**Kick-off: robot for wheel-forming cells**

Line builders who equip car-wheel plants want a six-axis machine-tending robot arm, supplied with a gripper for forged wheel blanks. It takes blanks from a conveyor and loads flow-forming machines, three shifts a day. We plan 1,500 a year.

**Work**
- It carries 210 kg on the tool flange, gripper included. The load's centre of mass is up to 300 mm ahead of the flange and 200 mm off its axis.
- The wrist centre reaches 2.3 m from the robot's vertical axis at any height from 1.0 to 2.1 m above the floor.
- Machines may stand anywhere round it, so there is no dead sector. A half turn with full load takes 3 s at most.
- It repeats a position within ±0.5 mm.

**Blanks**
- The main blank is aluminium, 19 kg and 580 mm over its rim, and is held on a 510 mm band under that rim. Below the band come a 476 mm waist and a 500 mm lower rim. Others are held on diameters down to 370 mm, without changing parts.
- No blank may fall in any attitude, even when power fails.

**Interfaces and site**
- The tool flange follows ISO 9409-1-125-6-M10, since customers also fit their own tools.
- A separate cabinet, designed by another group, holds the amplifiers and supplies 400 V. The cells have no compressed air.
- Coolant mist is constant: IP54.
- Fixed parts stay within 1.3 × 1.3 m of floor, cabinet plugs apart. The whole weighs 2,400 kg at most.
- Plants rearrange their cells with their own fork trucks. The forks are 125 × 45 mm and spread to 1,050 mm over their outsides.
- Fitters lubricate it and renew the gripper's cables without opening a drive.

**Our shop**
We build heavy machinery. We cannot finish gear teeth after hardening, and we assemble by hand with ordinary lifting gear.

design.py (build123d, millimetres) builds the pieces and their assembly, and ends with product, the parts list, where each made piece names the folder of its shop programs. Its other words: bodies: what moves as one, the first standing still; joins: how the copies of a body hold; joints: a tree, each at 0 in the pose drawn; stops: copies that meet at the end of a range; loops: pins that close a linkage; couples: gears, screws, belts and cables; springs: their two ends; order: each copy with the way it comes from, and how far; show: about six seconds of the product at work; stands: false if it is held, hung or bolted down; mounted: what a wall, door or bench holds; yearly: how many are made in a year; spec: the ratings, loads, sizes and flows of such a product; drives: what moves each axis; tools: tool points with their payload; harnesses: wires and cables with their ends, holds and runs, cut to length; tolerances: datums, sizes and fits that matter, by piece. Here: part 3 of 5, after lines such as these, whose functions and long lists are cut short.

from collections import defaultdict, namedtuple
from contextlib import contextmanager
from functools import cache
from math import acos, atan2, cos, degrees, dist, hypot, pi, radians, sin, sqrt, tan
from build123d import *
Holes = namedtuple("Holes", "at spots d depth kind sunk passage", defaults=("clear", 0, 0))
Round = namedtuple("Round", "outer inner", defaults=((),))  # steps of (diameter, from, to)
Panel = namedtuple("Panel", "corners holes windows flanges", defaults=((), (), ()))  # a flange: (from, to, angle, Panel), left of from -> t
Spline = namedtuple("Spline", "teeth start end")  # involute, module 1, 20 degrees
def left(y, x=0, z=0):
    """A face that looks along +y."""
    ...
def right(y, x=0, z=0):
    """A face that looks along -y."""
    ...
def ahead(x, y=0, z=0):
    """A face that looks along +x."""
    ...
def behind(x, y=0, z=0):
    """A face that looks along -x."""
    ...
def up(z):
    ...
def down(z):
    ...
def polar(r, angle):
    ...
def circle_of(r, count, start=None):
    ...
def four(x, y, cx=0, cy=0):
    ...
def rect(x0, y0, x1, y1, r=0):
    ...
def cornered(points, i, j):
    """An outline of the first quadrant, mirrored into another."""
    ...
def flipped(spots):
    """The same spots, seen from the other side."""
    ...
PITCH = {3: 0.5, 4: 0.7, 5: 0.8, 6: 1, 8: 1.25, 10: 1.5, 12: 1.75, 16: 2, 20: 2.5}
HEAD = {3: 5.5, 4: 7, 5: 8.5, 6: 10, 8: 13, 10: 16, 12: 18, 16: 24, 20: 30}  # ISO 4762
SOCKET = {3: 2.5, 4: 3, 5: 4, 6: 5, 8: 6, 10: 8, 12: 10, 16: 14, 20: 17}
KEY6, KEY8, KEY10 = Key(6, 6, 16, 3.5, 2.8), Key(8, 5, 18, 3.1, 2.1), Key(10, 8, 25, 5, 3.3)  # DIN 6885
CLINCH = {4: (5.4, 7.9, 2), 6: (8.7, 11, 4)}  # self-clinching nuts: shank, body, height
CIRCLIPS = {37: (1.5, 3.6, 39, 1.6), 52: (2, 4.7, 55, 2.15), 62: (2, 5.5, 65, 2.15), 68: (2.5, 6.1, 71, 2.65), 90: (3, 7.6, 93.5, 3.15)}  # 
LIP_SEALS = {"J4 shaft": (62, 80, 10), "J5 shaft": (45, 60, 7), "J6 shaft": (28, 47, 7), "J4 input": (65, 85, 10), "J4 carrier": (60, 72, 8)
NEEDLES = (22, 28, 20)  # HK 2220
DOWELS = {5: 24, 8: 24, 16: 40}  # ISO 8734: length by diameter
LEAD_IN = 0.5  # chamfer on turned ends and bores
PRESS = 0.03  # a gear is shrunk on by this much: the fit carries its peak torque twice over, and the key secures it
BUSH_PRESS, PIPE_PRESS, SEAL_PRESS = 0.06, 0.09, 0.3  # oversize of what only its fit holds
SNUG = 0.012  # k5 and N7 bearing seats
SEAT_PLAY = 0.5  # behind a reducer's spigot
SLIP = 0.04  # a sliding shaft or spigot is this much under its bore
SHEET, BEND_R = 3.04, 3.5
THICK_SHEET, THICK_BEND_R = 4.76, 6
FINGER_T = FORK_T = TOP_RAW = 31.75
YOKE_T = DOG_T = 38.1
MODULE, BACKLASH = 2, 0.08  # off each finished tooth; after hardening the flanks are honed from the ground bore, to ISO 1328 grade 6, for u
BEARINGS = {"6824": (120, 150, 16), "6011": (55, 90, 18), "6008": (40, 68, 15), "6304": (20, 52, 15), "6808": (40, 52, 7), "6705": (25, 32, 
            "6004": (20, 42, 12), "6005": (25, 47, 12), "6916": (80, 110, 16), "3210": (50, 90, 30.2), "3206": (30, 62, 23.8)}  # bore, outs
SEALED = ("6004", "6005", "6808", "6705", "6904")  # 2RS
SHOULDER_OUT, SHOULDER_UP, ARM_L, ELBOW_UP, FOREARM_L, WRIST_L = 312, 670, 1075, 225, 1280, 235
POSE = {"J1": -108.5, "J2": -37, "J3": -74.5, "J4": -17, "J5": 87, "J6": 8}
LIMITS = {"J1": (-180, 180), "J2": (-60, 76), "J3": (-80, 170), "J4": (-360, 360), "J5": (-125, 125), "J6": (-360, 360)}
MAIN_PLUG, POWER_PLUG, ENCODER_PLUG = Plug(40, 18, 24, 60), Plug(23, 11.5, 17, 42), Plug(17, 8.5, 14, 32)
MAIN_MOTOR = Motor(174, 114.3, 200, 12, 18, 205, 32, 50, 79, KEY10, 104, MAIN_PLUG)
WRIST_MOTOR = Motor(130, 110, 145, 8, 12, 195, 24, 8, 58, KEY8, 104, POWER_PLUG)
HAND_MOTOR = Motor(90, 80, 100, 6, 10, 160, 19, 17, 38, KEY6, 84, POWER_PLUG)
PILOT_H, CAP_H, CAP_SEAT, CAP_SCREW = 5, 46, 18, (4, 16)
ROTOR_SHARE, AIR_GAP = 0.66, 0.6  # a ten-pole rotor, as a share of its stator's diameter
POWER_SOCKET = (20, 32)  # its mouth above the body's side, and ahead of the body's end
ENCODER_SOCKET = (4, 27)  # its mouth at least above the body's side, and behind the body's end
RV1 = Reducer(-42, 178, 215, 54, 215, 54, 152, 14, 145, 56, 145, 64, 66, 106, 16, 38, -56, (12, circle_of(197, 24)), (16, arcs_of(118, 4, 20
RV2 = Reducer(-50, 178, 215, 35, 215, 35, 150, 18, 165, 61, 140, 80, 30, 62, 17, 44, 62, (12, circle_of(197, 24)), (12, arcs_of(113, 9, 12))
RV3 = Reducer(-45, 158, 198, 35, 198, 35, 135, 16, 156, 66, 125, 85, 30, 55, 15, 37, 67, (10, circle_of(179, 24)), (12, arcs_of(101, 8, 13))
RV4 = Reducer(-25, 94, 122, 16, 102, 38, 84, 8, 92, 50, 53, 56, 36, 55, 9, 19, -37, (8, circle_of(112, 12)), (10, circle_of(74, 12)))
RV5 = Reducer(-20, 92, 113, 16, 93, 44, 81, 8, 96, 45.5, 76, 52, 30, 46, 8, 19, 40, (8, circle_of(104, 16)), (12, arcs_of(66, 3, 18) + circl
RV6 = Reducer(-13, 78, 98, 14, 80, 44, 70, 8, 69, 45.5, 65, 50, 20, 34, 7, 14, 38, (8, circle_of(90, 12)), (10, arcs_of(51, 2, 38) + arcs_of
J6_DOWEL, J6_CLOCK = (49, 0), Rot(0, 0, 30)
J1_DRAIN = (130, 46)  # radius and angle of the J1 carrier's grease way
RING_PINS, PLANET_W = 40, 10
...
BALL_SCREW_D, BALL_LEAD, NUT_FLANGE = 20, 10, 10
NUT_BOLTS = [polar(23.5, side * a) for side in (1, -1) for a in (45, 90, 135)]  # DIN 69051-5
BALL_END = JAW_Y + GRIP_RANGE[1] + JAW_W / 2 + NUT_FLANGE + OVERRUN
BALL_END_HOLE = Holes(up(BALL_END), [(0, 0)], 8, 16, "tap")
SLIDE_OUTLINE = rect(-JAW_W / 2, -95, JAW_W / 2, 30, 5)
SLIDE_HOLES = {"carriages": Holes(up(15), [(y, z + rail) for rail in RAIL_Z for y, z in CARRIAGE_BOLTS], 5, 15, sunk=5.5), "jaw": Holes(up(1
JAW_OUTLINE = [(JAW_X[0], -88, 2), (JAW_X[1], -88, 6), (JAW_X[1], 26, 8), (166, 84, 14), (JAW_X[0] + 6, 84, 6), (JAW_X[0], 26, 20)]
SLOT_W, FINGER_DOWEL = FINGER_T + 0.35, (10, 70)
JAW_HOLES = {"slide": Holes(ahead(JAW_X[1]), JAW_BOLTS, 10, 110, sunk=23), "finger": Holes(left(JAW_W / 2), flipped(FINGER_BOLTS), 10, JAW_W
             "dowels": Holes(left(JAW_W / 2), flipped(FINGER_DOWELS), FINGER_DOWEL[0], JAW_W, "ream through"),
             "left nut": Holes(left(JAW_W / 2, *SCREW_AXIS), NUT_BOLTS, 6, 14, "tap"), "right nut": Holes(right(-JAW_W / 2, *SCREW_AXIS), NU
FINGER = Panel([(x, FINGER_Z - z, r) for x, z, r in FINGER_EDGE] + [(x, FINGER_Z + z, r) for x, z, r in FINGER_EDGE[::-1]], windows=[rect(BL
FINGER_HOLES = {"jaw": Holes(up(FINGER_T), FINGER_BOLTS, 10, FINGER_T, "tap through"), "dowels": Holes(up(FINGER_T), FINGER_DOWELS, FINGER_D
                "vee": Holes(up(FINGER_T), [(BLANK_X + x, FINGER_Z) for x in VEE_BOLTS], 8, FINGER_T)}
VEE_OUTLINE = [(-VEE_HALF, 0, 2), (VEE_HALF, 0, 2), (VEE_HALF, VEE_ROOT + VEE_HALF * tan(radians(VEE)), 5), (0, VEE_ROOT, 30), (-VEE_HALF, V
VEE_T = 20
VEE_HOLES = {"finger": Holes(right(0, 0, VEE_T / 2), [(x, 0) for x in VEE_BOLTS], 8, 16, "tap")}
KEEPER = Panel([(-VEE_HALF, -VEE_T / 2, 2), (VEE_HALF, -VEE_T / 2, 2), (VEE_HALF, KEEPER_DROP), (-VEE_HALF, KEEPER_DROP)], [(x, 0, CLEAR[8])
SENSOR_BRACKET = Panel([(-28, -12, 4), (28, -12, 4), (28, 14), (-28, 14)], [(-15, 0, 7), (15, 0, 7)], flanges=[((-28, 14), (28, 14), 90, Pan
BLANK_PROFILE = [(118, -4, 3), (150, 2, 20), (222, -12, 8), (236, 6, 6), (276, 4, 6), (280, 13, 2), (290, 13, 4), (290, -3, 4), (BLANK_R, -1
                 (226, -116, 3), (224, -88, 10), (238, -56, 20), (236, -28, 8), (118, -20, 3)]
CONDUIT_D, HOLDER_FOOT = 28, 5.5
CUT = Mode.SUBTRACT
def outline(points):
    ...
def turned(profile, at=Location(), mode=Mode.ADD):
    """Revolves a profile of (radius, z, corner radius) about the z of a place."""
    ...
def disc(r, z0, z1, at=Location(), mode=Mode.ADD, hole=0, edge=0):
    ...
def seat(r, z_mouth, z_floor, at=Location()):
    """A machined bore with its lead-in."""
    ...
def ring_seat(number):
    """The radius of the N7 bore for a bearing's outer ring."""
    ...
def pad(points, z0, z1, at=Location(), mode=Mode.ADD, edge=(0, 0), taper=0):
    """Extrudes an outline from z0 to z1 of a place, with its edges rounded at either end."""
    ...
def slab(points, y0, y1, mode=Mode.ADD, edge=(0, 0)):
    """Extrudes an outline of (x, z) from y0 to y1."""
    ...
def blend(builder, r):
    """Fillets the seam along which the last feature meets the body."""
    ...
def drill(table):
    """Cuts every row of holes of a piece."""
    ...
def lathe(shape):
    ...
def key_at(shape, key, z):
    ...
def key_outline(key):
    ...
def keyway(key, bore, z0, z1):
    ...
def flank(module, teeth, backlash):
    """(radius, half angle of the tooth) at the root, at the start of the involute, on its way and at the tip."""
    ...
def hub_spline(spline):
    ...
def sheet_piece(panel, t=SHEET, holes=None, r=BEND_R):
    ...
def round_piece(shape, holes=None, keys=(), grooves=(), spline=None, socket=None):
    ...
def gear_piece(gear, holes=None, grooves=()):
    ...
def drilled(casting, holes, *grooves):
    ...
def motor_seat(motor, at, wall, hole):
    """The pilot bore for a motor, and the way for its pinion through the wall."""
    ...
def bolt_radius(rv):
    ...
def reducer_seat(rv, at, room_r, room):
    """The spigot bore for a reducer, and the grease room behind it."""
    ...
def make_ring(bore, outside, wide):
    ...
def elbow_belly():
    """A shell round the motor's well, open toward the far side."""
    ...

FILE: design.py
@cache
def elbow_casting():
    motor_z, room = RV3.rear - MOTOR_GAP, CASE_HALF - CASE_WALL
    with BuildPart() as elbow:
        loft([outline(rect(-half, -half, half, half, r)).moved(SPINE * up(x)) for x, half, r in CASE_ROWS])
        disc(ROOT_R, CASE_FRONT - 30, CASE_FRONT, SPINE)
        slab(ELBOW_WEB, 84, J3_FACE - 8, edge=(8, 8))
        add(elbow_belly())
        turned([(0, 0), (RV3.flange, 0), (RV3.flange, -46, 14), (150, motor_z + 8, 30), (126, motor_z + 5), (122, motor_z), (0, motor_z)], J3_AT)
        pad([(170, -45), (222, -22, 8), (222, 22, 8), (170, 45)], -40, -4, J3_AT * Rot(0, 0, 135), edge=(4, 4))  # lug on the rim
        slab(DOG_PAD, CASE_HALF - 10, DOG_Y)
        disc(14, -10, 0, ELBOW_HOLES["gear outlet"].at * Pos(*ELBOW_HOLES["gear outlet"].spots[0]))
        for at in ELBOW_SADDLES:
            pad(SADDLE_PAD, -85, 0, at)
        pad(rect(164, -24, 196, 38, 15), ELBOW_UP + 120, ELBOW_UP + CASE_HALF + 4)
        pad(rect(-room, -room, room, room, 48), CASE_BACK + CASE_WALL, 256, SPINE, CUT, edge=(0, 5))
        disc(ROOT_SPIGOT - 5, 250, CASE_FRONT, SPINE, CUT)
        seat(ROOT_SPIGOT, CASE_FRONT, CASE_FRONT - 10, SPINE)
        for at in WRIST_MOTOR_AT.values():
            motor_seat(WRIST_MOTOR, at, CASE_WALL + 1, 46.5)
        disc(RV3.flange + 4, 0, 40, J3_AT, CUT)
        reducer_seat(RV3, J3_AT, RV3.spigot - 22, 8)
        motor_seat(MAIN_MOTOR, J3_MOTOR_AT, MOTOR_GAP, 42)
    return elbow.part


def make_elbow_housing():
    return drilled(elbow_casting(), ELBOW_HOLES, ROOT_SEAL)


def make_elbow_dog():
    return sheet_piece(ELBOW_DOG, DOG_T, DOG_HOLES)


def make_dress_bracket():
    return sheet_piece(DRESS_BRACKET, THICK_SHEET, DRESS_HOLES, THICK_BEND_R)


def make_cable_outrigger():
    return sheet_piece(OUTRIGGER, OUTRIGGER_T, r=OUTRIGGER_R)


@cache
def forearm_casting():
    root, spigot = CASE_FRONT + ROOT_T, ROOT_SPIGOT - SLIP
    with BuildPart() as forearm:
        turned([(0, NOSE_X), (NOSE_R, NOSE_X), (NOSE_R + 1, CASE_FRONT - 8), (spigot - LEAD_IN, CASE_FRONT - 8), (spigot, CASE_FRONT - 8 + LEAD_IN), (spigot, CASE_FRONT), (ROOT_R, CASE_FRONT), (ROOT_R, root), (ROOT_LAND, root),
                (TUBE_R, root + 12, 20), (TUBE_R, 405, 8), (TUBE_R + 7, 413, 4), (TUBE_R + 7, 425, 4), (TUBE_R, 433, 8), (TUBE_R - 2, 880, 8), (TUBE_R + 6, 888, 4), (TUBE_R + 6, 902, 4), (TUBE_R - 1, 912, 8),
                (TUBE_R + 2, 950, 45), (RV4.flange + 3, 986, 6), (RV4.flange + 3, J4_FACE), (0, J4_FACE)])
        for at in FOREARM_PADS:
            pad(GUIDE_PAD, 0, -32, at, taper=-5)
        turned([(0, NOSE_X), (35, NOSE_X), (35, CASE_FRONT + 12, 8), (TUBE_BORE, CASE_FRONT + 40, 20), (TUBE_BORE, WEB_X - 20, 12), (36, WEB_X - 16), (36, WEB_X), (J4_ROOM_R, WEB_X, 3), (J4_ROOM_R, J4_FACE), (0, J4_FACE)], mode=CUT)
        for row in ("inlet", "outlet"):
            turned([(0, 0), (10, 0), (11, 20), (0, 20)], FOREARM_HOLES[row].at, CUT)
        seat(ring_seat("6011"), NOSE_X, NOSE_X + NOSE_SEAT)
        seat(LIP_SEALS["J4 shaft"][1] / 2, NOSE_X + NOSE_SEAT, NOSE_X + NOSE_SEAT + SEAL_GAP + LIP_SEALS["J4 shaft"][2])
        seat(LIP_SEALS["J4 input"][1] / 2, WEB_X, WEB_X - LIP_SEALS["J4 input"][2])
        seat(RV4.spigot, J4_FACE, J4_FACE + RV4.rear - SEAT_PLAY)
    return forearm.part


def make_forearm():
    return drilled(forearm_casting(), FOREARM_HOLES, STACK_CLIPS["J4"])


def make_j4_pinion():
    return gear_piece(PINIONS["J4"])


def make_j5_pinion():
    return gear_piece(PINIONS["J5"])


def make_j6_pinion():
    return gear_piece(PINIONS["J6"])


def make_j4_gear():
    return gear_piece(STACK["J4"], grooves=[STACK_CLIPS["J5"]])


def make_j5_gear():
    return gear_piece(STACK["J5"], grooves=[STACK_CLIPS["J6"]])


def make_j6_gear():
    return gear_piece(STACK["J6"])


def make_rear_end(name):
    return round_piece(SHAFTS[name].rear, keys=[SHAFT_KEYS[name]])


def make_shaft(name):
    ((d, start, end),), ((bore, _, _),) = SHAFTS[name].tube
    with BuildPart() as tube:
        disc(d / 2, start, end, hole=bore / 2)
    return tube.part


def make_front_end(name):
    return round_piece(SHAFTS[name].front, **{"socket" if name == "J6" else "spline": SHAFT_SPLINES[name]})


# ---------------------------------------------------------------- wrist

@cache
def wrist_casting():
    front, journal = WRIST_BACK - WRIST_FLANGE_T, BEARINGS["6916"][0] / 2 + SNUG / 2
    with BuildPart() as wrist:
        turned([(0, -TRUNNION_END), (journal - LEAD_IN, -TRUNNION_END), (journal, LEAD_IN - TRUNNION_END), (journal, -HUB_END), (HUB_LAND_R, -HUB_END), (HUB_R, 4 - HUB_END, 8), (HUB_R, 80), (0, 80)], left(0))
        turned([(0, 0), (NECK_R, 0), (NECK_R, front - 12, 14), (NECK_R + 7, front), (WRIST_FLANGE_R, front), (WRIST_FLANGE_R, WRIST_BACK), (0, WRIST_BACK)], behind(0))
        blend(wrist, 8)
        turned([(0, 12), (HUB_R - 4, 12), (76, 38), (RV5.flange, 38, 6), (RV5.flange, J5_FACE), (0, J5_FACE)], left(0))
        for at in BEND_STOP_AT:
            pad(BEND_STOP, -10, 0, at)
        disc(RV5.flange, 0, 30, J5_AT, CUT)
        disc(47, J5_FACE, -47, left(0), CUT, edge=10)
        disc(MITRE_ROOMS["sleeve"], 0, SLEEVE_BEARING - SHOULDER_L, behind(0), CUT)
        pad(ROOM_SLOT, 0, J5_FACE, left(0), CUT)
        disc(MITRE_WAYS["sleeve"], 0, WRIST_BACK, behind(0), CUT)
        turned([(0, 0), (36, 0), (36, 57, 6), (MITRE_WAYS["cross"], CROSS_BEARING - SHOULDER_L), (MITRE_WAYS["cross"], TRUNNION_END), (0, TRUNNION_END)], right(0), CUT)
        seat(RV4.pilot, WRIST_BACK, WRIST_BACK - WRIST_RECESS, behind(0))
        seat(ring_seat("3210"), WRIST_BACK - WRIST_RECESS, SLEEVE_BEARING, behind(0))
        seat(ring_seat("3206"), TRUNNION_END, CROSS_BEARING, right(0))
        seat(RV5.spigot, 0, RV5.rear - SEAT_PLAY, J5_AT)
    return wrist.part


def make_wrist_body():
    return drilled(wrist_casting(), WRIST_BODY_HOLES, CROSS_CLIPS[0], WRIST_SEAL, WRIST_SEAM)


@cache
def bend_casting():
    face, cross = J6_FACE, right(0, CROSS_CENTRES)
    with BuildPart() as housing:
        slab(BEND_BRIDGE, -109, SIDE_PLATE_Y[0])
        turned([(0, -34), (39, -34, 30), (39, 109), (0, 109)], cross)
        blend(housing, 6)
        with BuildPart():
            turned(BEND_BOWL, ahead(0))
            turned([(0, 6), (HUB_R, 6), (84, 33, 10), (RV5.flange + 6, 33, 10), (RV5.flange + 6, SIDE_PLATE_Y[0]), (0, SIDE_PLATE_Y[0])], left(0), CUT)  # it clears the J5 reducer
        pad(BRACKET_PAD, EAR_HALF - 16, BRACKET_Z)
        disc(9, -30, 0, BEND_HOLES["outlet"].at * Pos(*BEND_HOLES["outlet"].spots[0]))
        slab(GEAR_CASE, *GEAR_CASE_Y, edge=(0, 9))
        turned([(0, BEND_LIP_Y), (65, BEND_LIP_Y, 5), (68, 104), (0, 104)], right(0))
        slab(rect(-GEAR_ROOM_R, -GEAR_ROOM_R, CROSS_CENTRES + GEAR_ROOM_R, GEAR_ROOM_R, GEAR_ROOM_R - 1), GEAR_CASE_Y[0], -TRUNNION_END, CUT)
        disc(BEND_LIP_R, HUB_END, TRUNNION_END, right(0), CUT)
        seat(LIP_SEALS["Bend"][1] / 2, CROSS_GEAR_AT, BEND_SEAL_Y, right(0))
        seat(ring_seat("6916"), TRUNNION_END, CROSS_GEAR_AT, right(0))
        disc(MITRE_ROOMS["cross"], CROSS_BEARING - SHOULDER_L, -8, cross, CUT, edge=12)
        disc(MITRE_WAYS["cross"], TRUNNION_END, CROSS_BEARING - SHOULDER_L, cross, CUT)
        disc(30, face, 116, ahead(0), CUT, edge=8)
        seat(ring_seat("3206"), TRUNNION_END, CROSS_BEARING, cross)
        seat(RV6.spigot, 0, RV6.rear - SEAT_PLAY, J6_AT)
    return housing.part


def make_bend_housing():
    return drilled(bend_casting(), BEND_HOLES, CROSS_CLIPS[1])


@cache
def side_plate_casting():
    with BuildPart() as plate:
        slab(cornered(SIDE_ARM, 1, -1)[::-1] + SIDE_ARM[::-1], SIDE_PLATE_Y[0], SIDE_PLATE_Y[0] + SIDE_ARM_T, edge=(0, SIDE_ARM_EDGE))
        disc(SIDE_BOSS_R, SIDE_PLATE_Y[0], SIDE_PLATE_Y[2], left(0))
        seat(RV5.pilot, *SIDE_PLATE_Y[:2], left(0))
    return plate.part


def make_wrist_side_plate():
    return drilled(side_plate_casting(), SIDE_PLATE_HOLES)


@cache
def wrist_cap_casting():
    room_r, room_h = WRIST_CAP_ROOM
    with BuildPart() as cap:
        turned([(0, room_h), (room_r, room_h, 3), (room_r, 0), (SIDE_BOSS_R, 0), (SIDE_BOSS_R, WRIST_CAP_H - 2, 10), (40, WRIST_CAP_H, 1200), (0, WRIST_CAP_H)])
        disc(9, room_h + 1, WRIST_CAP_H, Pos(*WRIST_CAP_PORT))
    return cap.part


def make_wrist_cap():
    return drilled(wrist_cap_casting(), WRIST_CAP_HOLES)


def make_conduit_bracket():
    return sheet_piece(CONDUIT_BRACKET, THICK_SHEET, BRACKET_HOLES)


def make_bend_stop():
    return sheet_piece(BEND_STOP_PLATE, THICK_SHEET)


def make_wrist_cover():
    return sheet_piece(WRIST_COVER, WRIST_COVER_T, WRIST_COVER_HOLES)


def make_j5_sleeve():
    return round_piece(J5_SLEEVE, keys=SLEEVE_KEYS, grooves=[STUB_CLIP, SLEEVE_RELIEF], socket=SLEEVE_SPLINE)


def make_j6_stub():
    return round_piece(J6_STUB, keys=STUB_KEYS, spline=STUB_SPLINE)


def make_cross_shaft():
    return round_piece(CROSS_SHAFT, keys=CROSS_KEYS)


def make_cross_gear():
    return gear_piece(CROSS_GEAR)


def make_wrist_spacer():
    return round_piece(WRIST_SPACER, grooves=[SPACER_SEAL])


def make_seal_ring():
    return round_piece(SEAL_RING)


def make_tool_flange():
    with BuildPart() as flange:
        lathe(TOOL_FLANGE)
        drill(TOOL_FLANGE_HOLES)
        pad(DOWEL_SLOT, 0, -TOOL_FLANGE_HOLES["carrier"].depth, DOWEL_SLOT_AT, CUT)
    return flange.part


# ---------------------------------------------------------------- hand

def make_hand_adapter():
    return round_piece(ADAPTER, ADAPTER_HOLES | COLLAR_HOLES)


def make_hand_beam():
    with BuildPart() as beam:
        slab(rect(BEAM_X[0], BEAM_Z[0], BEAM_X[1], BEAM_Z[1]), -BEAM_HALF, BEAM_HALF)
        for side in (1, -1):
            slab(rect(BEAM_X[1], DATUM_Z[0], BEAM_X[1] + DATUM_H, DATUM_Z[1]), side * DATUM_FROM, side * BEAM_HALF)
        drill(BEAM_HOLES)
    return beam.part


def make_drive_housing():
    with BuildPart() as housing:
        slab(DRIVE_OUTLINE, DRIVE_Y[0], DRIVE_Y[2])
        for centre, r in GEAR_ROOMS:
            disc(r, DRIVE_Y[1], DRIVE_Y[2], left(0, *centre), CUT)
            disc(20, DRIVE_Y[0], DRIVE_Y[1], left(0, *centre), CUT)
        seat(ring_seat("6005"), DRIVE_Y[1], DRIVE_Y[1] - BEARINGS["6005"][2], SCREW_AT)
        seat(HAND_MOTOR.pilot / 2, 0, PILOT_H + 1, HAND_MOTOR_AT)
        drill(DRIVE_HOLES)
    return housing.part


def make_drive_lid():
    with BuildPart() as lid:
        slab(LID_OUTLINE, DRIVE_Y[2], DRIVE_Y[2] + LID_T)
        slab(LID_RIDGE, DRIVE_Y[2] + LID_T, DRIVE_Y[3])
        seat(ring_seat("6004"), DRIVE_Y[2], DRIVE_Y[2] + BEARINGS["6004"][2], SCREW_AT)
        disc(18, DRIVE_Y[2], DRIVE_Y[3], SCREW_AT, CUT)
        disc(18, DRIVE_Y[2], DRIVE_Y[2] + 11, left(0, *HAND_MOTOR_AXIS), CUT)
        drill(LID_HOLES)
    return lid.part


def make_drive_shaft():
    return round_piece(DRIVE_SHAFT, DRIVE_SHAFT_HOLES, DRIVE_KEYS)


def make_hand_gear():
    return gear_piece(HAND_GEAR)


def make_hand_pinion():
    return gear_piece(HAND_PINION)


def make_jaw_slide():
    return sheet_piece(Panel(SLIDE_OUTLINE), 15, SLIDE_HOLES)


def make_jaw_block():
    with BuildPart() as block:
        slab(JAW_OUTLINE, -JAW_W / 2, JAW_W / 2)
        slab(rect(SLOT_X, -100, JAW_X[1] + 10, 100), -SLOT_W / 2, SLOT_W / 2, CUT)
        disc(18, -JAW_W / 2, JAW_W / 2, SCREW_AT, CUT)
        drill(JAW_HOLES)
    return block.part


def make_finger():
    return sheet_piece(FINGER, FINGER_T, FINGER_HOLES)


def make_sensor_post():
    return sheet_piece(SENSOR_BRACKET)


def make_jaw_keeper():
    return sheet_piece(KEEPER, THICK_SHEET, r=THICK_BEND_R)


def make_vee_jaw():
    return sheet_piece(Panel(VEE_OUTLINE), VEE_T, VEE_HOLES)


# ---------------------------------------------------------------- bought motors: the shaft points along +z from the flange face

def octagon(across, r=3):
    return [(*p, r) for p in circle_of(across / 2 / cos(radians(22.5)), 8)]


def motor_inside(motor):
    """The bore of the body, the radius of the journals, and where the stator and the brake begin"""
    return round(0.46 * motor.side), motor.shaft / 2 + 3, 58 - motor.length, 22 - motor.length


def shaft_end(motor):
    return Holes(up(motor.tip), [(0, 0)], 8, 20, "tap")

def make_motor_housing(motor):
    half, (bore, journal, _, back) = motor.side / 2, motor_inside(motor)
    with BuildPart() as housing:
        pad(rect(-half, -half, half, half, 14), -motor.flange, 0)
        pad(octagon(motor.side), -motor.length, -motor.flange)
        for z in (-42, 56 - motor.length):  # seams of the end shields
            with BuildSketch(Plane.XY.offset(z)):
                Circle(motor.side)
                add(outline(octagon(motor.side - 2)), mode=CUT)
            extrude(amount=1.5, mode=CUT)
        disc((motor.pilot - SLIP) / 2, 0, PILOT_H, edge=LEAD_IN)
        disc(motor.pilot / 2 + 4.7, 0, -1.6, mode=CUT, hole=motor.pilot / 2 + 2)  # O-ring groove
        socket = ahead(half, 0, POWER_SOCKET[1] - motor.length)
        pad([(*corner, 4) for corner in four(motor.plug.r + 7.5, motor.plug.r + 7.5)], -1, 10, socket)
        disc(motor.plug.thread / 2, 10, POWER_SOCKET[0], socket)
        disc(bore, back, -22, mode=CUT)
        disc(journal + 12, back - 14, -8, mode=CUT)
        disc(journal + 0.5, -motor.length, PILOT_H, mode=CUT)
        drill({"flange": Holes(up(0), circle_of(motor.circle / 2, 4), motor.bolt, motor.flange)})
    return housing.part


def make_motor_rotor(motor):
    bore, journal, stator, _ = motor_inside(motor)
    shaft = Round([(10, -motor.length - 24, -motor.length), (2 * journal, -motor.length, stator + 10), (2 * ROTOR_SHARE * bore, stator + 10, -36), (2 * journal, -36, motor.shoulder), (motor.shaft - 0.01, motor.shoulder, motor.tip)])
    with BuildPart() as rotor:
        lathe(shaft)
        pad(key_outline(motor.key), 0, motor.key.high, key_at(shaft, motor.key, motor.tip - motor.key.long / 2 - 2))
        drill({"end": shaft_end(motor)})
    return rotor.part


def make_motor_stator(motor):
    bore, _, start, _ = motor_inside(motor)
    gap = ROTOR_SHARE * bore + AIR_GAP
    with BuildPart() as stator:
        turned([(gap, start + 10), (gap + 2, start + 10), (gap + 2, start, 3), (bore - 4, start, 3), (bore - 4, start + 10), (bore, start + 10), (bore, -36), (bore - 4, -36), (bore - 4, -26, 3), (gap + 2, -26, 3), (gap + 2, -36), (gap, -36)])
    return stator.part


def make_motor_brake(motor):
    bore, journal, _, _ = motor_inside(motor)
    with BuildPart() as brake:
        turned([(journal + 8, 0), (bore, 0), (bore, 20), (bore - 8, 20), (bore - 8, 21), (bore - 3, 21), (bore - 3, 25), (bore - 10, 25), (bore - 10, 29), (bore - 3, 29), (bore - 3, 32), (journal + 0.5, 32), (journal + 0.5, 21), (journal + 8, 21)])
    return brake.part


def make_motor_bearing(motor):
    journal = motor_inside(motor)[1]
    return make_ring(2 * journal + 0.02, 2 * journal + 23.98, 14)


def encoder_radius(motor):
    return min(30, motor.side / 4)


def encoder_mouth(motor):
    return max(motor.side / 2 + ENCODER_SOCKET[0], motor.cap / 2 + 10)


def make_encoder(motor):
    with BuildPart() as encoder:
        disc(encoder_radius(motor), 0, 30, edge=2)
        disc(encoder_radius(motor) - 3, 4, 20, mode=CUT)
        disc(5.3, 0, 25, mode=CUT)
    return encoder.part


def cap_screws(motor):
    return circle_of(min(motor.cap / 2 + 1, motor.side / 2 - 9), 4)


def make_motor_cap(motor):
    with BuildPart() as cap:
        pad(octagon(motor.side), 0, 12, edge=(0, 2))
        pad(octagon(motor.cap, 9), 12, CAP_H, edge=(0, 4), taper=6)
        for spot in cap_screws(motor):
            disc(7, CAP_SEAT, CAP_H, Pos(*spot), CUT)
            disc(6.5, 10, CAP_SEAT, Pos(*spot))
            disc(CAP_SCREW[0] / 2, 0, CAP_SEAT, Pos(*spot), CUT)
        disc(ENCODER_PLUG.thread / 2, encoder_radius(motor), encoder_mouth(motor), ahead(0, 0, ENCODER_SOCKET[1]))
        disc(min(40, motor.side / 2 - 19), 0, CAP_H - 4, mode=CUT)
    return cap.part


def make_angled_plug(plug):
    """Its origin is the middle of the socket's mouth; the cable leaves along x."""
    knee = plug.high - 4
    with BuildPart() as shell:
        disc(plug.r + 3, -9, 4, edge=1)
        revolve(Face(Wire.make_circle(plug.r)).moved(up(4)), Axis((knee, 0, 4), (0, 1, 0)), 90)
        disc(plug.r, knee, plug.long, ahead(0, 0, plug.high))
        pad(circle_of(plug.r + 3, 6), plug.long - 11, plug.long - 3, ahead(0, 0, plug.high))
        disc(plug.thread / 2, -9, 0, mode=CUT)
    return shell.part


# ---------------------------------------------------------------- bought reducers: the output points along +z

def layer(rv):
    """The width of a main bearing, and of a cycloid disc."""
    return round((rv.top - rv.rear) / 5)


def cord(rv):
    return 3 if rv.spigot > 100 else 2


def collar(rv, play=0):
    """Where the input runs in the carrier."""
    return rv.rear + 3 * layer(rv) + 4 + play, rv.rear + 4 * layer(rv) - 2 - play


def case_holes(rv):
    size, spots = rv.case_bolts
    return Holes(up(rv.thick), spots, size, rv.thick, sunk=size + 1 if rv.body == rv.flange else 0)


def carrier_holes(rv):
    size, spots = rv.out_bolts
    return Holes(up(rv.end if bolt_radius(rv) < rv.pilot else rv.face), spots, size, 2 * size - 1, "tap")


def crank_spots(rv):
    return circle_of(rv.cranks, 3)


def post_spots(rv):
    return circle_of((rv.hollow + rv.ring - rv.race) / 2, 3, 0), (rv.ring - rv.race - rv.hollow) * 0.3


def make_reducer_case(rv):
    spigot, groove = rv.spigot - SLIP, rv.spigot + 2
    with BuildPart() as case:
        disc(spigot, 0, rv.rear, edge=1)
        disc(rv.flange, 0, rv.thick, edge=1.5)
        if rv.top > rv.thick:
            disc(rv.body, rv.thick, rv.top, edge=1.5)
        disc(rv.ring, rv.rear, rv.top, mode=CUT)
        disc(groove + 1.35 * cord(rv), 0, 0.8 * cord(rv), mode=CUT, hole=groove)
        with BuildSketch(Plane.XY.offset(rv.rear + layer(rv) + 0.5)):
            with PolarLocations(rv.ring, RING_PINS):
                Circle(rv.ring / 32)
        extrude(amount=2 * layer(rv))
        drill({"flange": case_holes(rv)})
    return case.part


def make_reducer_carrier(rv):
    inner, front, (posts, post_r) = rv.ring - rv.race, rv.rear + 3 * layer(rv) + 1, post_spots(rv)
    with BuildPart() as carrier:
        disc(inner, rv.rear, rv.rear + layer(rv) + 0.5)
        for spot in posts:
            disc(post_r, rv.rear, front, Pos(*spot))
        disc(inner, front - 0.5, rv.top)
        disc(rv.ring - 0.5, front + layer(rv), rv.top + 1)
        disc(rv.out - SLIP, rv.top + 1, rv.face)
        disc(rv.pilot - SLIP, rv.face, rv.end, edge=1)
        if rv.out > rv.body:  # a skirt shields the lip seal
            disc(rv.out - SLIP, rv.thick + 1, rv.face, hole=rv.body + 1)
        disc(rv.hollow, rv.rear, rv.end - (24 if rv is RV1 else 0), mode=CUT)
        disc(rv.hollow + 3, *collar(rv, -0.1), mode=CUT)
        if rv is RV1:
            disc(PIPE_SEAL[0] / 2, rv.rear, rv.end, mode=CUT)
            disc(3.3, rv.rear, rv.end, Pos(*flipped([polar(*J1_DRAIN)])[0]), CUT)
        for spot in crank_spots(rv):
            disc(rv.crank, rv.rear, max(rv.planet_z, front + layer(rv)), Pos(*spot), CUT)
            if rv.planet_z > 0:
                disc(rv.planet + 0.5, rv.planet_z, rv.end, Pos(*spot), CUT)
        drill({"output": carrier_holes(rv), **({"dowels": J6_DOWEL_HOLES} if rv is RV6 else {})})
    return carrier.part


def make_cycloid_disc(rv):
    tip, (posts, post_r) = rv.ring * 31 / 32 - 0.4, post_spots(rv)
    with BuildPart() as lobed:
        with BuildSketch():
            Circle(tip)
            with PolarLocations(tip + rv.ring / 40, RING_PINS - 1):
                Circle(rv.ring / 18, mode=CUT)
            Circle(rv.hollow, mode=CUT)
            with Locations(*posts):
                Circle(post_r + 2, mode=CUT)
            with Locations(*crank_spots(rv)):
                Circle(rv.crank * 1.3, mode=CUT)
        extrude(amount=layer(rv) - 0.6)
    return lobed.part


def make_crankshaft(rv):
    with BuildPart() as crank:
        disc(rv.crank, min(rv.rear, rv.planet_z), max(rv.planet_z, rv.rear + 4 * layer(rv) + 1))
        disc(rv.crank * 1.3, rv.rear + layer(rv) + 0.5, rv.rear + 3 * layer(rv) + 0.5)
        disc(rv.planet, rv.planet_z, rv.planet_z + PLANET_W)
    return crank.part


def make_main_bearing(rv):
    return make_ring(2 * (rv.ring - rv.race), 2 * rv.ring - 0.1, layer(rv))


def sun_radius(rv):
    return rv.cranks - rv.planet - 0.5


def make_centre_gear():
    wheel = J1_FACE - J1_WHEEL_Z
    with BuildPart() as gear:
        lathe(Round([(120 + SNUG, J1_FACE - J1_CHAMBER[1] - BEARINGS["6824"][2], wheel), (170, wheel, wheel + 15), (2 * sun_radius(RV1), wheel + 15, RV1.rear - 1), (2 * RV1.hollow - 0.2, RV1.rear - 1, 0)], [(104, J1_FACE - J1_CHAMBER[1] - BEARINGS["6824"][2], 0)]))
        drill({"wheel": CENTRE_GEAR_HOLES})
    return gear.part


def make_input_gear(rv):
    """Keyed on the shaft of a main motor."""
    start, tip = (rv.rear - MOTOR_GAP + z for z in (MAIN_MOTOR.shoulder, MAIN_MOTOR.tip))
    with BuildPart() as gear:
        lathe(Round([(54, start, tip + 12), (2 * sun_radius(rv), tip + 12, rv.planet_z + PLANET_W)], [(MAIN_MOTOR.shaft, start, tip + 1), (9, tip + 1, tip + 9), (15, tip + 9, rv.planet_z + PLANET_W)]))
        keyway(KEY10, MAIN_MOTOR.shaft, start, tip + 1)
    return gear.part


def make_j4_input_gear():
    steady = STEADIES["J5"][1] - J4_FACE
    with BuildPart() as gear:
        lathe(Round([(LIP_SEALS["J4 input"][0], -61, -39), (2 * sun_radius(RV4), -39, 26), (LIP_SEALS["J4 carrier"][0], 26, 40)], [(57, -61, -57), (52, -57, -24), (47, -24, steady), (2 * ring_seat("6808"), steady, 40)]))
        disc(RV4.hollow + 2.95, *collar(RV4), hole=30)
        hub_spline(Spline(SHAFT_SPLINES["J4"].teeth, -61, -25))
    return gear.part


def make_wrist_input(rv, mitre, face):
    """The input shaft of the J5 or J6 reducer, counted from its mitre gear's apex."""
    shape = Round([(mitre.bore + PRESS, mitre.front, mitre.back), (2 * sun_radius(rv), mitre.back, face + rv.planet_z + PLANET_W)])
    with BuildPart() as shaft:
        lathe(shape)
        disc(rv.hollow + 2.95, *collar(rv), up(face))
        pad(key_outline(mitre.key), 0, mitre.key.high, key_at(shape, mitre.key, (mitre.front + mitre.back) / 2))
    return shaft.part


CENTRE_GEAR_HOLES = Holes(down(J1_FACE - J1_WHEEL_Z), J1_WHEEL_HOLES["bolts"].spots, 8, 15, "tap through")
J6_DOWEL_HOLES = Holes(up(RV6.end), [J6_DOWEL], 10, 16, "ream")


# ---------------------------------------------------------------- other bought parts

def make_mitre_gear(mitre):
    """Its pitch cone's apex is the origin."""
    pitch = mitre.module * mitre.teeth / 2
    cone = pitch * sqrt(2)
    toe, root = 1 - mitre.width / cone, 1.25 * mitre.module / sqrt(2)
    side = [polar(r, w) for r, w in flank(mitre.module, mitre.teeth * sqrt(2), BACKLASH)[1:]]
    side = [(cone - 1.5 * mitre.module, side[0][1])] + side
    heel = [Vector(pitch + (u - cone) / sqrt(2), v, pitch - (u - cone) / sqrt(2)) for u, v in side + flipped(side[::-1])]
    tooth = Solid.make_loft([Wire.make_polygon(heel), Wire.make_polygon([p * toe for p in heel])], ruled=True)
    with BuildPart() as gear:
        turned([(0, (pitch + root) * toe), ((pitch - root) * toe, (pitch + root) * toe), (pitch - root, pitch + root), (pitch - root - 2, pitch + root + 3), (mitre.hub / 2, pitch + root + 3), (mitre.hub / 2, mitre.back), (0, mitre.back)])
        with PolarLocations(0, mitre.teeth):
            add(tooth)
        disc(mitre.bore / 2, 0, mitre.back, mode=CUT)
        keyway(mitre.key, mitre.bore, 0, mitre.back)
    return gear.part


def ball_track(number):
    """The radius on which the balls run, and their own radius."""
    bore, outside, wide = BEARINGS[number]
    return (bore + outside) / 4, min(0.15 * (outside - bore), 0.32 * wide)


def make_bearing_ring(number, which):
    (bore, outside, wide), (track, ball) = BEARINGS[number], ball_track(number)
    small, large = (bore / 2, track - 0.6 * ball) if which == "inner" else (track + 0.6 * ball, outside / 2)
    with BuildPart() as ring:
        disc(large, 0, wide, hole=small)
        with Locations(up(wide / 2)):
            Torus(track, ball + 0.02, mode=CUT)
    return ring.part


def make_bearing_balls(number):
    middle, (track, ball) = BEARINGS[number][2] / 2, ball_track(number)
    with BuildPart() as balls:
        disc(track + 0.3 * ball, middle - 0.5, middle + 0.5, hole=track - 0.3 * ball)
        with Locations(*[(x, y, middle) for x, y in circle_of(track, min(16, int(2 * track / ball)))]):
            Sphere(ball)
    return balls.part


def make_needle_bearing():
    bore, outside, wide = NEEDLES
    with BuildPart() as cup:
        disc(outside / 2, 0, wide, hole=bore / 2 + 0.5)
        disc(outside / 2 - 0.8, 1.5, wide - 1.5, mode=CUT)
        for spot in circle_of(bore / 2 + 1.21, 20):
            disc(1.2, 2, wide - 2, Pos(*spot))
    return cup.part


@cache
def make_screw(d, length):
    with BuildPart() as screw:
        turned([(0, -length), (d / 2 - 0.6, -length), (d / 2, 0.6 - length), (d / 2, 0), (HEAD[d] / 2, 0), (HEAD[d] / 2, 0.9 * d), (0.44 * HEAD[d], d), (0, d)])
        pad(circle_of(SOCKET[d] / sqrt(3), 6, 0), 0.45 * d, d, mode=CUT)
    return screw.part


def make_pin(d, length):
    return round_piece(Round([(d, 0, length)]))


def make_spring_pin(d, length):
    """ISO 8752, closed as it sits in its hole."""
    with BuildPart() as pin:
        lathe(Round([(d + PRESS, 0, length)]))
        disc(0.3 * d, 0, length, mode=CUT)
        pad(rect(0, -0.15, d, 0.15), 0, length, mode=CUT)
    return pin.part


def make_stop_bolt():
    """ISO 7379"""
    shank = YOKE_EAR + YOKE_GAP
    with BuildPart() as bolt:
        lathe(Round([(16, -shank - 22, -shank), (20 - SLIP, -shank, 0), (30, 0, 14)]))
        pad(circle_of(10 / sqrt(3), 6, 0), 7, 14, mode=CUT)
    return bolt.part


def make_screw_plug(d):
    with BuildPart() as plug:
        lathe(Round([(d, -5.5, 0), (d + 4, 0, 3)]))
        pad(circle_of(d / 2 / sqrt(3), 6, 0), -1, 3, mode=CUT)
    return plug.part


def make_breather():
    with BuildPart() as breather:
        disc(5, -8, 8, edge=2)
        pad(circle_of(7.5, 6), 0, 5)
        disc(2.5, -8, 5, mode=CUT)
    return breather.part


def make_clinch_nut(d):
    shank, body, high = CLINCH[d]
    with BuildPart() as nut:
        disc(body / 2, 0, high, hole=d / 2)
        disc(shank / 2, -0.9, 0, hole=d / 2)
    return nut.part


def make_circlip(bore):
    thick, wide, groove, _ = CIRCLIPS[bore]
    with BuildPart() as clip:
        with BuildSketch():
            Circle(groove / 2)
            with Locations((0.2 * wide, 0)):
                Circle(groove / 2 - 0.8 * wide, mode=CUT)
            add(outline([(0, 0), polar(bore, -20), polar(bore, 20)]), mode=CUT)
            with Locations(*(polar(groove / 2 - 0.75 * wide, a) for a in (-20, 20))):
                Circle(0.65 * wide)
                Circle(1.25, mode=CUT)
        extrude(amount=thick)
    return clip.part


def make_hood_gasket():
    return sheet_piece(HOOD_GASKET, GASKET_T)


def make_rim_gasket():
    return sheet_piece(RIM_GASKET, RIM_GASKET_T)


def make_cable_gland():
    r, bore = GLAND_HOLE / 2, GLAND_BORE / 2
    with BuildPart() as gland:
        turned([(bore, -5, 2), (r + 7, -5, 2), (r + 7, 0), (r + GLAND_SQUEEZE, 0), (r + GLAND_SQUEEZE, SHEET), (r + 3, SHEET), (r - 1, SHEET + 5), (bore, SHEET + 5, 2)])
    return gland.part


def make_pipe_liner():
    r = (CABLE_PIPE.inner[0][0] + SEAL_PRESS) / 2
    with BuildPart() as liner:
        turned([(r - 2, -16), (r, -15), (r, 0), (r + 6, 0), (r + 6, 8, 1), (r - 4, 8, 7), (r - 4, -10)])
    return liner.part


def make_dress_socket():
    with BuildPart() as socket:
        pad(rect(-26, -26, 26, 26, 5), 0, 4)
        disc(17, -DRESS_REAR, 0)
        disc(DRESS_PLUG.thread / 2, 4, DRESS_MOUTH)
        drill({"flange": Holes(up(4), DRESS_BOLTS, 4, 4)})
    return socket.part


def make_dress_plug():
    with BuildPart() as shell:
        disc(DRESS_PLUG.r + 4, -9, 12, edge=1)
        disc(DRESS_PLUG.r, 12, DRESS_PLUG.long, edge=3)
        disc(DRESS_PLUG.thread / 2, -9, 0, mode=CUT)
    return shell.part


def make_sealing_cap():
    with BuildPart() as cap:
        disc((30 + SEAL_PRESS) / 2, 0, 8, edge=1)
        disc(13, 0, 6, mode=CUT)
    return cap.part


def make_lock_nut():
    with BuildPart() as nut:
        pad(circle_of(55 / sqrt(3), 6), 0, LOCK_NUT_H)
        disc(ROD_D / 2, 0, LOCK_NUT_H, mode=CUT)
    return nut.part


def make_key(key):
    return sheet_piece(Panel(key_outline(key)), key.high)


def make_o_ring(bore, thick):
    with BuildPart() as ring:
        Torus((bore + thick) / 2, thick / 2)
    return ring.part


def make_lip_seal(bore, outside, wide):
    """Its open side, at z = 0, faces the grease."""
    r, rim, wall = bore / 2, (outside + SEAL_PRESS) / 2, min((outside - bore) / 2, wide) / 4
    with BuildPart() as seal:
        turned([(rim, 0), (rim, wide), (r + 0.6 * wall, wide), (r - 0.2, wall), (r + wall, 0.7 * wall), (r + 1.6 * wall, wide - wall), (rim - wall, wide - wall), (rim - wall, 0)])
    return seal.part


def make_eyebolt():
    with BuildPart() as eye:
        turned([(0, -27), (8, -27), (8, 0), (17.5, 0), (17.5, 5), (9, 12), (0, 12)])
        with Locations(right(0, 0, 33)):
            Torus(24.5, 7)
    return eye.part


def make_grease_nipple():
    with BuildPart() as nipple:
        turned([(0, -5.5), (4, -5.5), (4, 4), (2.4, 7), (3.3, 10, 1), (2, 12), (0, 12)])
        pad(circle_of(6.3, 6), 0, 4)
    return nipple.part


def make_buffer(size):
    with BuildPart() as buffer:
        disc(size.d / 2, 0, size.high, edge=3)
        disc(size.thread / 2, -size.stud, 0)
    return buffer.part


def make_panel_socket():
    with BuildPart() as socket:
        pad(rect(-70, -22, 70, 22, 4), 0, 4)
        pad(rect(-60, -21, 60, 21, 5), 4, 28)
        pad(rect(-55, -17, 55, 17, 2), -8, 0)
        pad(rect(-55, -17, 55, 17, 3), 12, 28, mode=CUT)
        drill({"flange": Holes(up(4), SOCKET_BOLTS, 4, 4)})
    return socket.part


def make_battery_case():
    long, wide, high = BATTERY_CASE
    with BuildPart() as case:
        pad(rect(-long / 2, -wide / 2, long / 2, wide / 2, 4), 0, high)
        pad(rect(-90, -10, 90, 10, 4), 0, 4)
        disc(8, -8, 0)
        pad(rect(-1.5 * CELL_PITCH - CELL_D / 2, -CELL_L / 2, 1.5 * CELL_PITCH + CELL_D / 2, CELL_L / 2), high - CELL_D, high, mode=CUT)
        drill({"ears": Holes(up(4), BATTERY_BOLTS, 4, 4), "lid": BATTERY_LID_HOLES})
    return case.part


BATTERY_LID_HOLES = Holes(up(BATTERY_CASE[2]), [(0, -33.4), (0, 33.4)], 3, 8, "tap")


def make_battery_lid():
    long, wide, _ = BATTERY_CASE
    return sheet_piece(Panel(rect(-long / 2, -wide / 2 - 1, long / 2, wide / 2 + 1, 4), [(*p, 3.4) for p in BATTERY_LID_HOLES.spots]), 2)


def make_d_cell():
    with BuildPart() as cell:
        disc(CELL_D / 2, 0, CELL_L - 1.5, edge=1)
        disc(4.7, CELL_L - 1.5, CELL_L)
    return cell.part


STANDOFF_HOLES = Holes(up(STANDOFF_H), [(0, 0)], 3, 6, "tap")


def make_standoff():
    with BuildPart() as standoff:
        pad(circle_of(3.2, 6), 0, STANDOFF_H)
        disc(1.5, -5, 0)
        disc(1.5, STANDOFF_H - 6, STANDOFF_H, mode=CUT)
    return standoff.part


def make_conduit_holder():
    with BuildPart() as holder:
        pad(rect(-12, -29, 12, 29, 6), 0, HOLDER_FOOT)
        slab(rect(-12, 0, 12, GUIDE_H), -10, 10)
        disc(CONDUIT_D / 2 + 3, -10, 10, left(0, 0, GUIDE_H))
        disc(CONDUIT_D / 2, -10, 10, left(0, 0, GUIDE_H), CUT)
        drill({"foot": Holes(up(HOLDER_FOOT), HOLDER_BOLTS, 5, HOLDER_FOOT)})
    return holder.part


def make_slip_ring_stator():
    """Counted from J5."""
    with BuildPart() as stator:
        disc(RING_R, *RING_X, ahead(0), edge=4)
        disc(DRESS_PLUG.r + 3, -12, -66, RING_MOUTH, edge=12)
        disc(DRESS_PLUG.thread / 2, -12, 0, RING_MOUTH)
        pad(rect(-9, -8, 9, 48, 4), 0, -15, RING_LUG_HOLE.at * Pos(*RING_LUG_HOLE.spots[0]))
        disc(RING_SLEEVE_R + SLIP, J6_FACE, COLLAR_X[1], ahead(0), CUT)
        drill({"lug": RING_LUG_HOLE})
    return stator.part


def make_slip_ring_rotor():
    """Counted from the tool face."""
    bore, (start, end) = ADAPTER.outer[1][0] / 2 + 0.2, (x - WRIST_L for x in COLLAR_X)
    with BuildPart() as rotor:
        disc(RING_SLEEVE_R, RING_X[0] - WRIST_L + 1, start, ahead(0))
        disc(COLLAR_R, start, end, ahead(0), edge=1)
        for at in RING_LEADS.values():
            disc(4.5, -14, 0, at)
        disc(bore, -WRIST_L, end, ahead(0), CUT)
        disc(bore + 1.5, -WRIST_L, TOOL_FLANGE.outer[0][1], ahead(0), CUT)
        drill({name: Holes(ahead(0) * row.at * up(COLLAR_GRIP + 1), row.spots, row.d, COLLAR_GRIP + 1, sunk=1) for name, row in COLLAR_HOLES.items()})
    return rotor.part


def make_conduit_guide():
    with BuildPart() as guide:
        pad(rect(-52, -13, 52, 13, 6), 0, 5)
        slab(rect(-20, 0, 20, 14), -8, 8)
        disc(GUIDE_D / 2 + 4, -12, 12, left(0, 0, GUIDE_H), CUT)
        turned([(GUIDE_D / 2, -11, 7), (GUIDE_D / 2 + 8, -11), (GUIDE_D / 2 + 8, 11), (GUIDE_D / 2, 11, 7)], left(0, 0, GUIDE_H))
        drill({"foot": Holes(up(5), GUIDE_BOLTS, 6, 5)})
    return guide.part


def make_rail():
    with BuildPart() as rail:
        pad(rect(-RAIL_L / 2, -RAIL_W / 2, RAIL_L / 2, RAIL_W / 2), 0, RAIL_H)
        for side in (1, -1):
            disc(2.5, -RAIL_L / 2, RAIL_L / 2, ahead(0, side * RAIL_W / 2, 11), CUT)
        drill({"bolts": RAIL_HOLES})
    return rail.part


RAIL_HOLES = Holes(up(RAIL_H), [(x, 0) for x in RAIL_BOLTS], 5, RAIL_H, sunk=8.5)
CARRIAGE_HOLES = Holes(up(CARRIAGE[2]), CARRIAGE_BOLTS, 5, 8, "tap")


def make_carriage():
    long, wide, high = CARRIAGE
    with BuildPart() as carriage:
        pad(rect(-long / 2, -wide / 2, long / 2, wide / 2, 2), 4.6, high)
        pad(rect(-long / 2, -RAIL_W / 2 - 0.03, long / 2, RAIL_W / 2 + 0.03), 0, RAIL_H + 0.03, mode=CUT)
        for side in (1, -1):
            disc(2.45, -long / 2, long / 2, ahead(0, side * RAIL_W / 2, 11))
        drill({"top": CARRIAGE_HOLES})
    return carriage.part


def make_ball_screw(start, pin):
    """Counted from the middle of the beam."""
    return round_piece(Round([(12, start - 24, start), (BALL_SCREW_D, start, BALL_END)]), {"pin": Holes(ahead(6, 0, pin), [(0, 0)], 4, 12, "ream through"), "end": BALL_END_HOLE})


def make_ball_nut():
    return round_piece(Round([(36 - SLIP, -42, 0), (58, 0, NUT_FLANGE)], [(BALL_SCREW_D + 0.1, -42, NUT_FLANGE)]), {"flange": Holes(up(NUT_FLANGE), NUT_BOLTS, 6, NUT_FLANGE)})


def make_sensor_box():
    deep, long, high = SENSOR_BOX
    with BuildPart() as box:
        pad(rect(-long / 2, -high / 2, long / 2, high / 2, 5), 0, deep, edge=(0, 3))
        pad(rect(3 - long / 2, 3 - high / 2, long / 2 - 3, high / 2 - 3, 3), 3, deep - 3, mode=CUT)
        pad(rect(-long / 2 - 18, -12, long / 2 + 18, 12, 4), 0, 3)
        for x, side, r in zip(SENSOR_SOCKETS, (right, left), (8, 6)):
            disc(r, high / 2 - 1, high / 2 + 10, side(0, x, 40))
        drill({"ears": Holes(up(3), [(-100, 0), (100, 0)], 6, 3)})
    return box.part


SENSOR_SOCKETS = (-30, -60)
SENSOR_HOLES = Holes(down(0), [(0, -12.5), (0, 12.5)], 4, 9, "tap")


def make_part_sensor():
    with BuildPart() as sensor:
        pad(rect(-15, -25, 15, 25, 3), 0, 20, edge=(0, 2))
        disc(7, 24, 27, left(0, 0, 10))
        disc(6, 24, 35, right(0, 0, 10))
        drill({"back": SENSOR_HOLES})
    return sensor.part


def make_wheel_blank():
    with BuildPart() as blank:
        turned(BLANK_PROFILE)
    return blank.part


# ---------------------------------------------------------------- the list of copies, their bodies and their order

pieces, places, bodies, steps = {}, defaultdict(list), defaultdict(list), [[]]
joins, joints, couples, stops, drives = [], [], [], [], []
YELLOW, GREY, BLACK, RED, BLACKENED = "#f5d000 paint", "#4a5258 paint", "#141414 paint", "#e0203c plastic", "blackened steel"
STEEL, MILD, ALLOY, GEAR_STEEL, DUCTILE, CAST_ALU, ALU, STAINLESS = "steel C45", "mild steel S235", "alloy steel 42CrMo4", "case-hardening steel 16MnCr5", "ductile iron", "aluminium A356", "aluminium 6061-T6", "stainless steel 304"
STRUCTURAL, WEAR_STEEL = "structural steel S355", "wear steel 450 HB"
SCREW_LENGTHS = (5, 6, 8, 10, 12, 16, 20, 25, 30, 35, 40, 45, 50, 55, 60, 65, 70, 80, 90, 100)
END_WASHER, WIDE_WASHER = (8.4, 32, 3), (8.4, 44, 3)


def point(at, *offset):
    return [round(v, 4) for v in (at * Pos(*offset)).position]


def way(at, *direction):
    return [round(v, 8) for v in (at * Pos(*(direction or (0, 0, 1)))).position - at.position]


def tapped(*rows):
    return [{"male": False, "d": row.d, "pitch": PITCH[row.d], "from": point(row.at, *spot, 0), "to": point(row.at, *spot, -row.depth)} for row in rows for spot in row.spots]


def stud(d, length):
    return [{"male": True, "d": d, "pitch": PITCH[d], "from": [0, 0, 0], "to": [0, 0, -length]}]


def made(material, finish, *names):
    pieces.update({name: {"folder": name.lower().replace(" ", "_"), "material": material, "finish": finish} for name in names})


def bought(name, what, finish="steel", material=STEEL, **more):
    pieces[name] = {"bought": what, "finish": finish, "material": material, **more}
    return name


def place(piece, body, at):
    places[piece].append(at)
    bodies[body].append(f"{piece}-{len(places[piece])}")
    return bodies[body][-1]


def put(copies, at=Location(), travel=0):
    """The next step: the copies come along z of a place, from its -z side if the travel is negative."""
    steps[-1].append({"put": copies, **({"from": way(at, 0, 0, travel / abs(travel)), "travel": abs(travel)} if travel else {})})
    return copies


def fit(piece, body, at, travel=0, **joined):
    copy, = put([place(piece, body, at)], at, travel)
    joins.extend([copy, other, how] for how, others in joined.items() for other in ([others] if isinstance(others, str) else others))
    return copy


@contextmanager
def group(name, at=Location(), travel=0):
    steps.append([])
    yield
    built = steps.pop()
    steps[-1].append({"group": name, "steps": built})
    put([f"@{name}"], at, travel)


def screws(body, at, row, grip, washer=None, sideways=0, lift=5):
    """A cap screw (class 12.9, with thread locker) through the grip into each thread of a row: the longest that fits, or the shortest that fills its nut."""
    room = grip + row.depth - (1.5 * PITCH[row.d] if row.kind == "tap" else 0.01)
    length = min(n for n in SCREW_LENGTHS if n > room + CLINCH[row.d][2]) if row.kind == "clinch" else max(n for n in SCREW_LENGTHS if n <= room)
    name, face = f"Screw M{row.d}x{length}", at * row.at
    pieces[name] = {"bought": f"ISO4762 M{row.d}x{length}", "finish": BLACKENED}
    for piece, under in ([washer] if washer else []) + [(name, 0)]:
        copies = [place(piece, body, face * Pos(*spot, grip - under)) for spot in row.spots]
        if sideways:  # under an overhang, each is brought in from outside the row
            steps[-1].extend({"put": [copy], "path": [way(face, 0, 0, length + lift), way(face, *Vector(*spot).normalized() * sideways)]} for copy, spot in zip(copies, row.spots))
        else:
            put(copies, face, length + lift)


def fittings(piece, body, at, row, travel=30):
    return put([place(piece, body, at * row.at * Pos(*spot)) for spot in row.spots], at * row.at, travel)


def grease_ports(body, at, row):
    """A nipple in the first hole of a row, and plugs in the others."""
    fittings("Grease nipple", body, at, row._replace(spots=row.spots[:1]))
    fittings("Screw plug M8", body, at, row._replace(spots=row.spots[1:]))


def dowels(body, at, row, into, through=0):
    """Each is pressed half way into a hole of the row, through whatever lies on it."""
    name, length = ("Tool dowel", 30) if row.d == 10 else (bought(f"Dowel {row.d}", f"hardened dowel pin ISO 8734 {row.d} x {DOWELS[row.d]}", material="bearing steel 100Cr6"), DOWELS[row.d])
    joins.extend([pin, into, "press"] for pin in put([place(name, body, at * row.at * Pos(*spot, -length / 2)) for spot in row.spots], at * row.at, length + through + 15))


def lip_seal(name, body, at, travel, into):
    return fit(bought(f"{name} seal", "radial lip seal {} x {} x {}".format(*LIP_SEALS[name]), "black rubber", "rubber FKM"), body, at, travel, press=into)


def clinch_nuts(body, at, row, sheet):
    for spot in row.spots:
        fit(f"Clinch nut M{row.d}", body, at * row.at * Pos(*spot) * down(-row.depth), 8, press=sheet)


def key(body, at, shape, size, z, shaft):
    name = bought(f"Key {size.wide}", f"parallel key DIN 6885 {size.wide} x {size.high} x {size.long}")
    return fit(name, body, at * key_at(shape, size, z), 10, press=shaft)


def bearing(number, at, travel, inner, outer, balls=None):
    """Inner and outer are the body and the copy that each ring is pressed to; a floating ring has no copy."""
    what, copies = "ball bearing {}, {} x {} x {}".format(number + "-2RS" * (number in SEALED), *BEARINGS[number]), []
    for ring, (body, seat_in) in (("inner", inner), ("outer", outer)):
        copies.append(place(bought(f"Bearing {number} {ring}", what, material="bearing steel 100Cr6"), body, at))
        if seat_in:
            joins.append([copies[-1], seat_in, "press"])
    copies.append(place(bought(f"Bearing {number} balls", what, material="bearing steel 100Cr6"), balls or outer[0], at))
    return put(copies, at, travel)


def circlip(body, at, ring):
    bore = round(2 * ring.inner + 2)
    fit(bought(f"Circlip {bore}", f"circlip DIN 472 {bore} x {CIRCLIPS[bore][0]}", BLACKENED, "spring steel", flexible=True), body, at * ring.at, 80)


def hinge(name, on, moves, at, **more):
    joints.append({"name": name, "type": "hinge", "on": on, "moves": moves, "at": point(at, 0, 0, 0), "axis": way(at), **more})


def geared(body, on, at, drive, ratio, between, **more):
    """A shaft on a hinge of its own, which follows another joint."""
    hinge(body, on, body, at)
    couples.append({"follows": body, "drive": drive, "ratio": ratio, "between": between, **more})


def meshed(at, teeth, mate, mate_teeth, apex=0):
    """Turns a gear about its axis until its gaps face its mate's teeth; apex is 1 for mitre gears."""
    bearing_of = lambda a, b: degrees(atan2(*point(a.inverse() * b, 0, 0, apex)[1::-1]))
    return at * Rot(0, 0, bearing_of(at, mate) + (bearing_of(mate, at) * mate_teeth + 180) / teeth % (360 / teeth))


MOTORS = {"Main": (MAIN_MOTOR, "30 N m 4000 rpm 400 V 5.5 kW", 29000), "Wrist": (WRIST_MOTOR, "12 N m 4000 rpm 400 V 2.7 kW", 14000), "Hand": (HAND_MOTOR, "4 N m 4000 rpm 400 V 1 kW", 5200)}
MOTOR_PARTS = {"housing": (BLACK, CAST_ALU, 0.21), "stator": ("copper", "copper", 0.38), "rotor": ("steel", STEEL, 0.21), "brake": (BLACKENED, STEEL, 0.16), "bearing": ("steel", STEEL, 0.01), "encoder": ("black plastic", "PC", 0.01), "cap": (RED, "PBT-GF30", 0.01),
               "screw": (BLACKENED, STEEL, 0)}


def motor_sockets(shape):
    return {"housing": (shape.plug, ahead(shape.side / 2 + POWER_SOCKET[0], 0, POWER_SOCKET[1] - shape.length)), "cap": (ENCODER_PLUG, ahead(encoder_mouth(shape), 0, -ENCODER_SOCKET[1] - shape.length))}


def coupling(plug, male, mouth=Location()):
    return [{"male": male, "d": plug.thread, "pitch": 1, "from": point(mouth, 0, 0, 0), "to": point(mouth, 0, 0, -9)}]

def motor(size, body, at, rotor_body, rotor_at, cages=()):
    """Starts a group with a servo motor and its O-ring; gives its stator, rotor and front bearing."""
    shape, rating, grams = MOTORS[size]
    back, (front, rear) = motor_inside(shape)[3], [*cages, body, body][:2]
    threads = {"rotor": tapped(shaft_end(shape)), **{part: coupling(plug, True, own * mouth) for own, (part, (plug, mouth)) in zip((up(0), down(-shape.length).inverse()), motor_sockets(shape).items())}}
    for part, (finish, material, share) in MOTOR_PARTS.items():
        bought(f"{size} motor {part}", f"AC servo motor {rating} with 90 V brake and absolute encoder", finish, material, threads=threads.get(part, []), **({"grams": round(grams * share)} if share else {}))
    copies = put([place(f"{size} motor {part}", on, where) for part, on, where in (
        ("stator", body, at), ("rotor", rotor_body, rotor_at), ("bearing", front, at * up(-22)), ("bearing", rear, at * up(back - 14)), ("housing", body, at),
        ("brake", body, at * up(back)), ("encoder", body, at * down(-shape.length)), ("cap", body, at * down(-shape.length)),
        *(("screw", body, at * down(-shape.length) * Pos(*spot, CAP_SEAT)) for spot in cap_screws(shape)))])
    o_ring(body, at * up(-0.8), shape.pilot + 4, 2, 100)
    return copies[:3]


def o_ring(body, at, bore, thick, travel):
    name = f"O-ring {int(bore + 0.5)}"
    pieces[name] = {"bought": f"ORING {bore:g}x{thick}", "material": "rubber NBR", "finish": "black rubber"}
    fit(name, body, at, travel)


def face_seal(body, link, ring):
    o_ring(body, link * ring.at * up(ring.high / 2), 2 * ring.inner, 3, 20)


# The carriers' faces and the covers of the gear cases get flange sealant, which also rings each screw; it isn't drawn
REDUCERS = {"J1": (RV1, BLACK, 4900, 96000), "J2": (RV2, YELLOW, 7000, 82000), "J3": (RV3, YELLOW, 6300, 66000), "J4": (RV4, BLACK, 1570, 15500), "J5": (RV5, YELLOW, 1370, 15000), "J6": (RV6, BLACK, 980, 9800)}
REDUCER_PARTS = {"case": 0.44, "carrier": 0.33, "disc": 0.07, "crank": 0.013, "bearing": 0.025}


def reducer_name(size):
    return f"cycloidal reducer for {size}, {REDUCERS[size][2]} N m, with main bearings and lip seal"


def reducer(size, case, carrier, *more):
    """Starts a group with a reducer and its O-ring; case and carrier are (body, place). Gives the case, the carrier and a crank."""
    rv, colour, _, grams = REDUCERS[size]
    for part, share in REDUCER_PARTS.items():
        bought(f"{size} reducer {part}", reducer_name(size), {"case": colour, "carrier": BLACK}.get(part, "steel"), grams=round(grams * share), threads=tapped(carrier_holes(rv)) if part == "carrier" else [])
    body, at = carrier
    inside = [("carrier", at), *(("crank", at * Pos(*spot)) for spot in crank_spots(rv)), *(("disc", at * up(rv.rear + k * layer(rv) + 0.5)) for k in (1, 2)), *(("bearing", at * up(rv.rear + k * (3 * layer(rv) + 1))) for k in (0, 1))]
    copies = put([place(f"{size} reducer case", *case), *(place(f"{size} reducer {part}", body, where) for part, where in inside), *more])
    o_ring(case[0], case[1] * up(0.4 * cord(rv)), 2 * rv.spigot + 4, cord(rv), -200)
    return copies[:3]


def case_grip(rv):
    return rv.thick - case_holes(rv).sunk


def axis(name, on, moves, at):
    hinge(name, on, moves, at, range=[limit - POSE[name] for limit in LIMITS[name]])


def drive(joint, by, rated, peak, speed, **more):
    """Rated is at most the motor's torque x ratio x 0.85 (0.88 through the ball screws); peak is the amplifier's limit."""
    drives.append({"joint": joint, "by": by[:2], "rated": rated, "peak": peak, "speed": speed, "brake": True, **more})


made(MILD, BLACK, "Floor plate", "Pedestal wall", "Pedestal rib", "Top plate", "Fork pocket", "Sensor post", "Bend stop")
made(STRUCTURAL, BLACK, "Fork plate", "Stop yoke", "Elbow dog", "Hand beam")
made(MILD, GREY, "Connector tray", "Connector hood", "Cable bridge")
made(MILD, YELLOW, "Cable saddle", "Cable mast", "Cable guard", "Arm cover", "Arm clamp", "Wrist cover")
made("cast iron", GREY, "Base")
made(DUCTILE, YELLOW, "Turret", "Lower arm", "Balancer can", "Balancer cover", "Wrist body", "Bend housing", "Wrist side plate")
made(CAST_ALU, YELLOW, "Elbow housing", "Forearm")
made(GEAR_STEEL, "steel", "J1 wheel", "J1 pinion", "J4 pinion", "J5 pinion", "J6 pinion", "J4 gear", "J5 gear", "J6 gear", "Cross gear", "J6 stub", "Seal ring")
made(ALLOY, "steel", *(f"{name} {end} end" for name in SHAFTS for end in ("rear", "front")), "J5 sleeve", "Cross shaft", "Drive shaft")
made(STRUCTURAL, "steel", "J4 shaft", "J5 shaft", "J6 shaft")
made(ALLOY, BLACKENED, "Trunnion pin", "Crank pin", "Tool flange")
made(STEEL, BLACKENED, "Cable pipe", "Piston", "Rod eye", "Wrist spacer")
made(STRUCTURAL, BLACKENED, "Stop dog")
made(WEAR_STEEL, BLACKENED, "Stop slider")
made(STEEL, "chrome", "Balancer rod")
made(ALU, BLACK, "Hand adapter", "Drive housing", "Drive lid", "Jaw slide", "Jaw block")
made(WEAR_STEEL, "zinc steel", "Finger")
made(STAINLESS, "stainless steel", "Vee jaw")
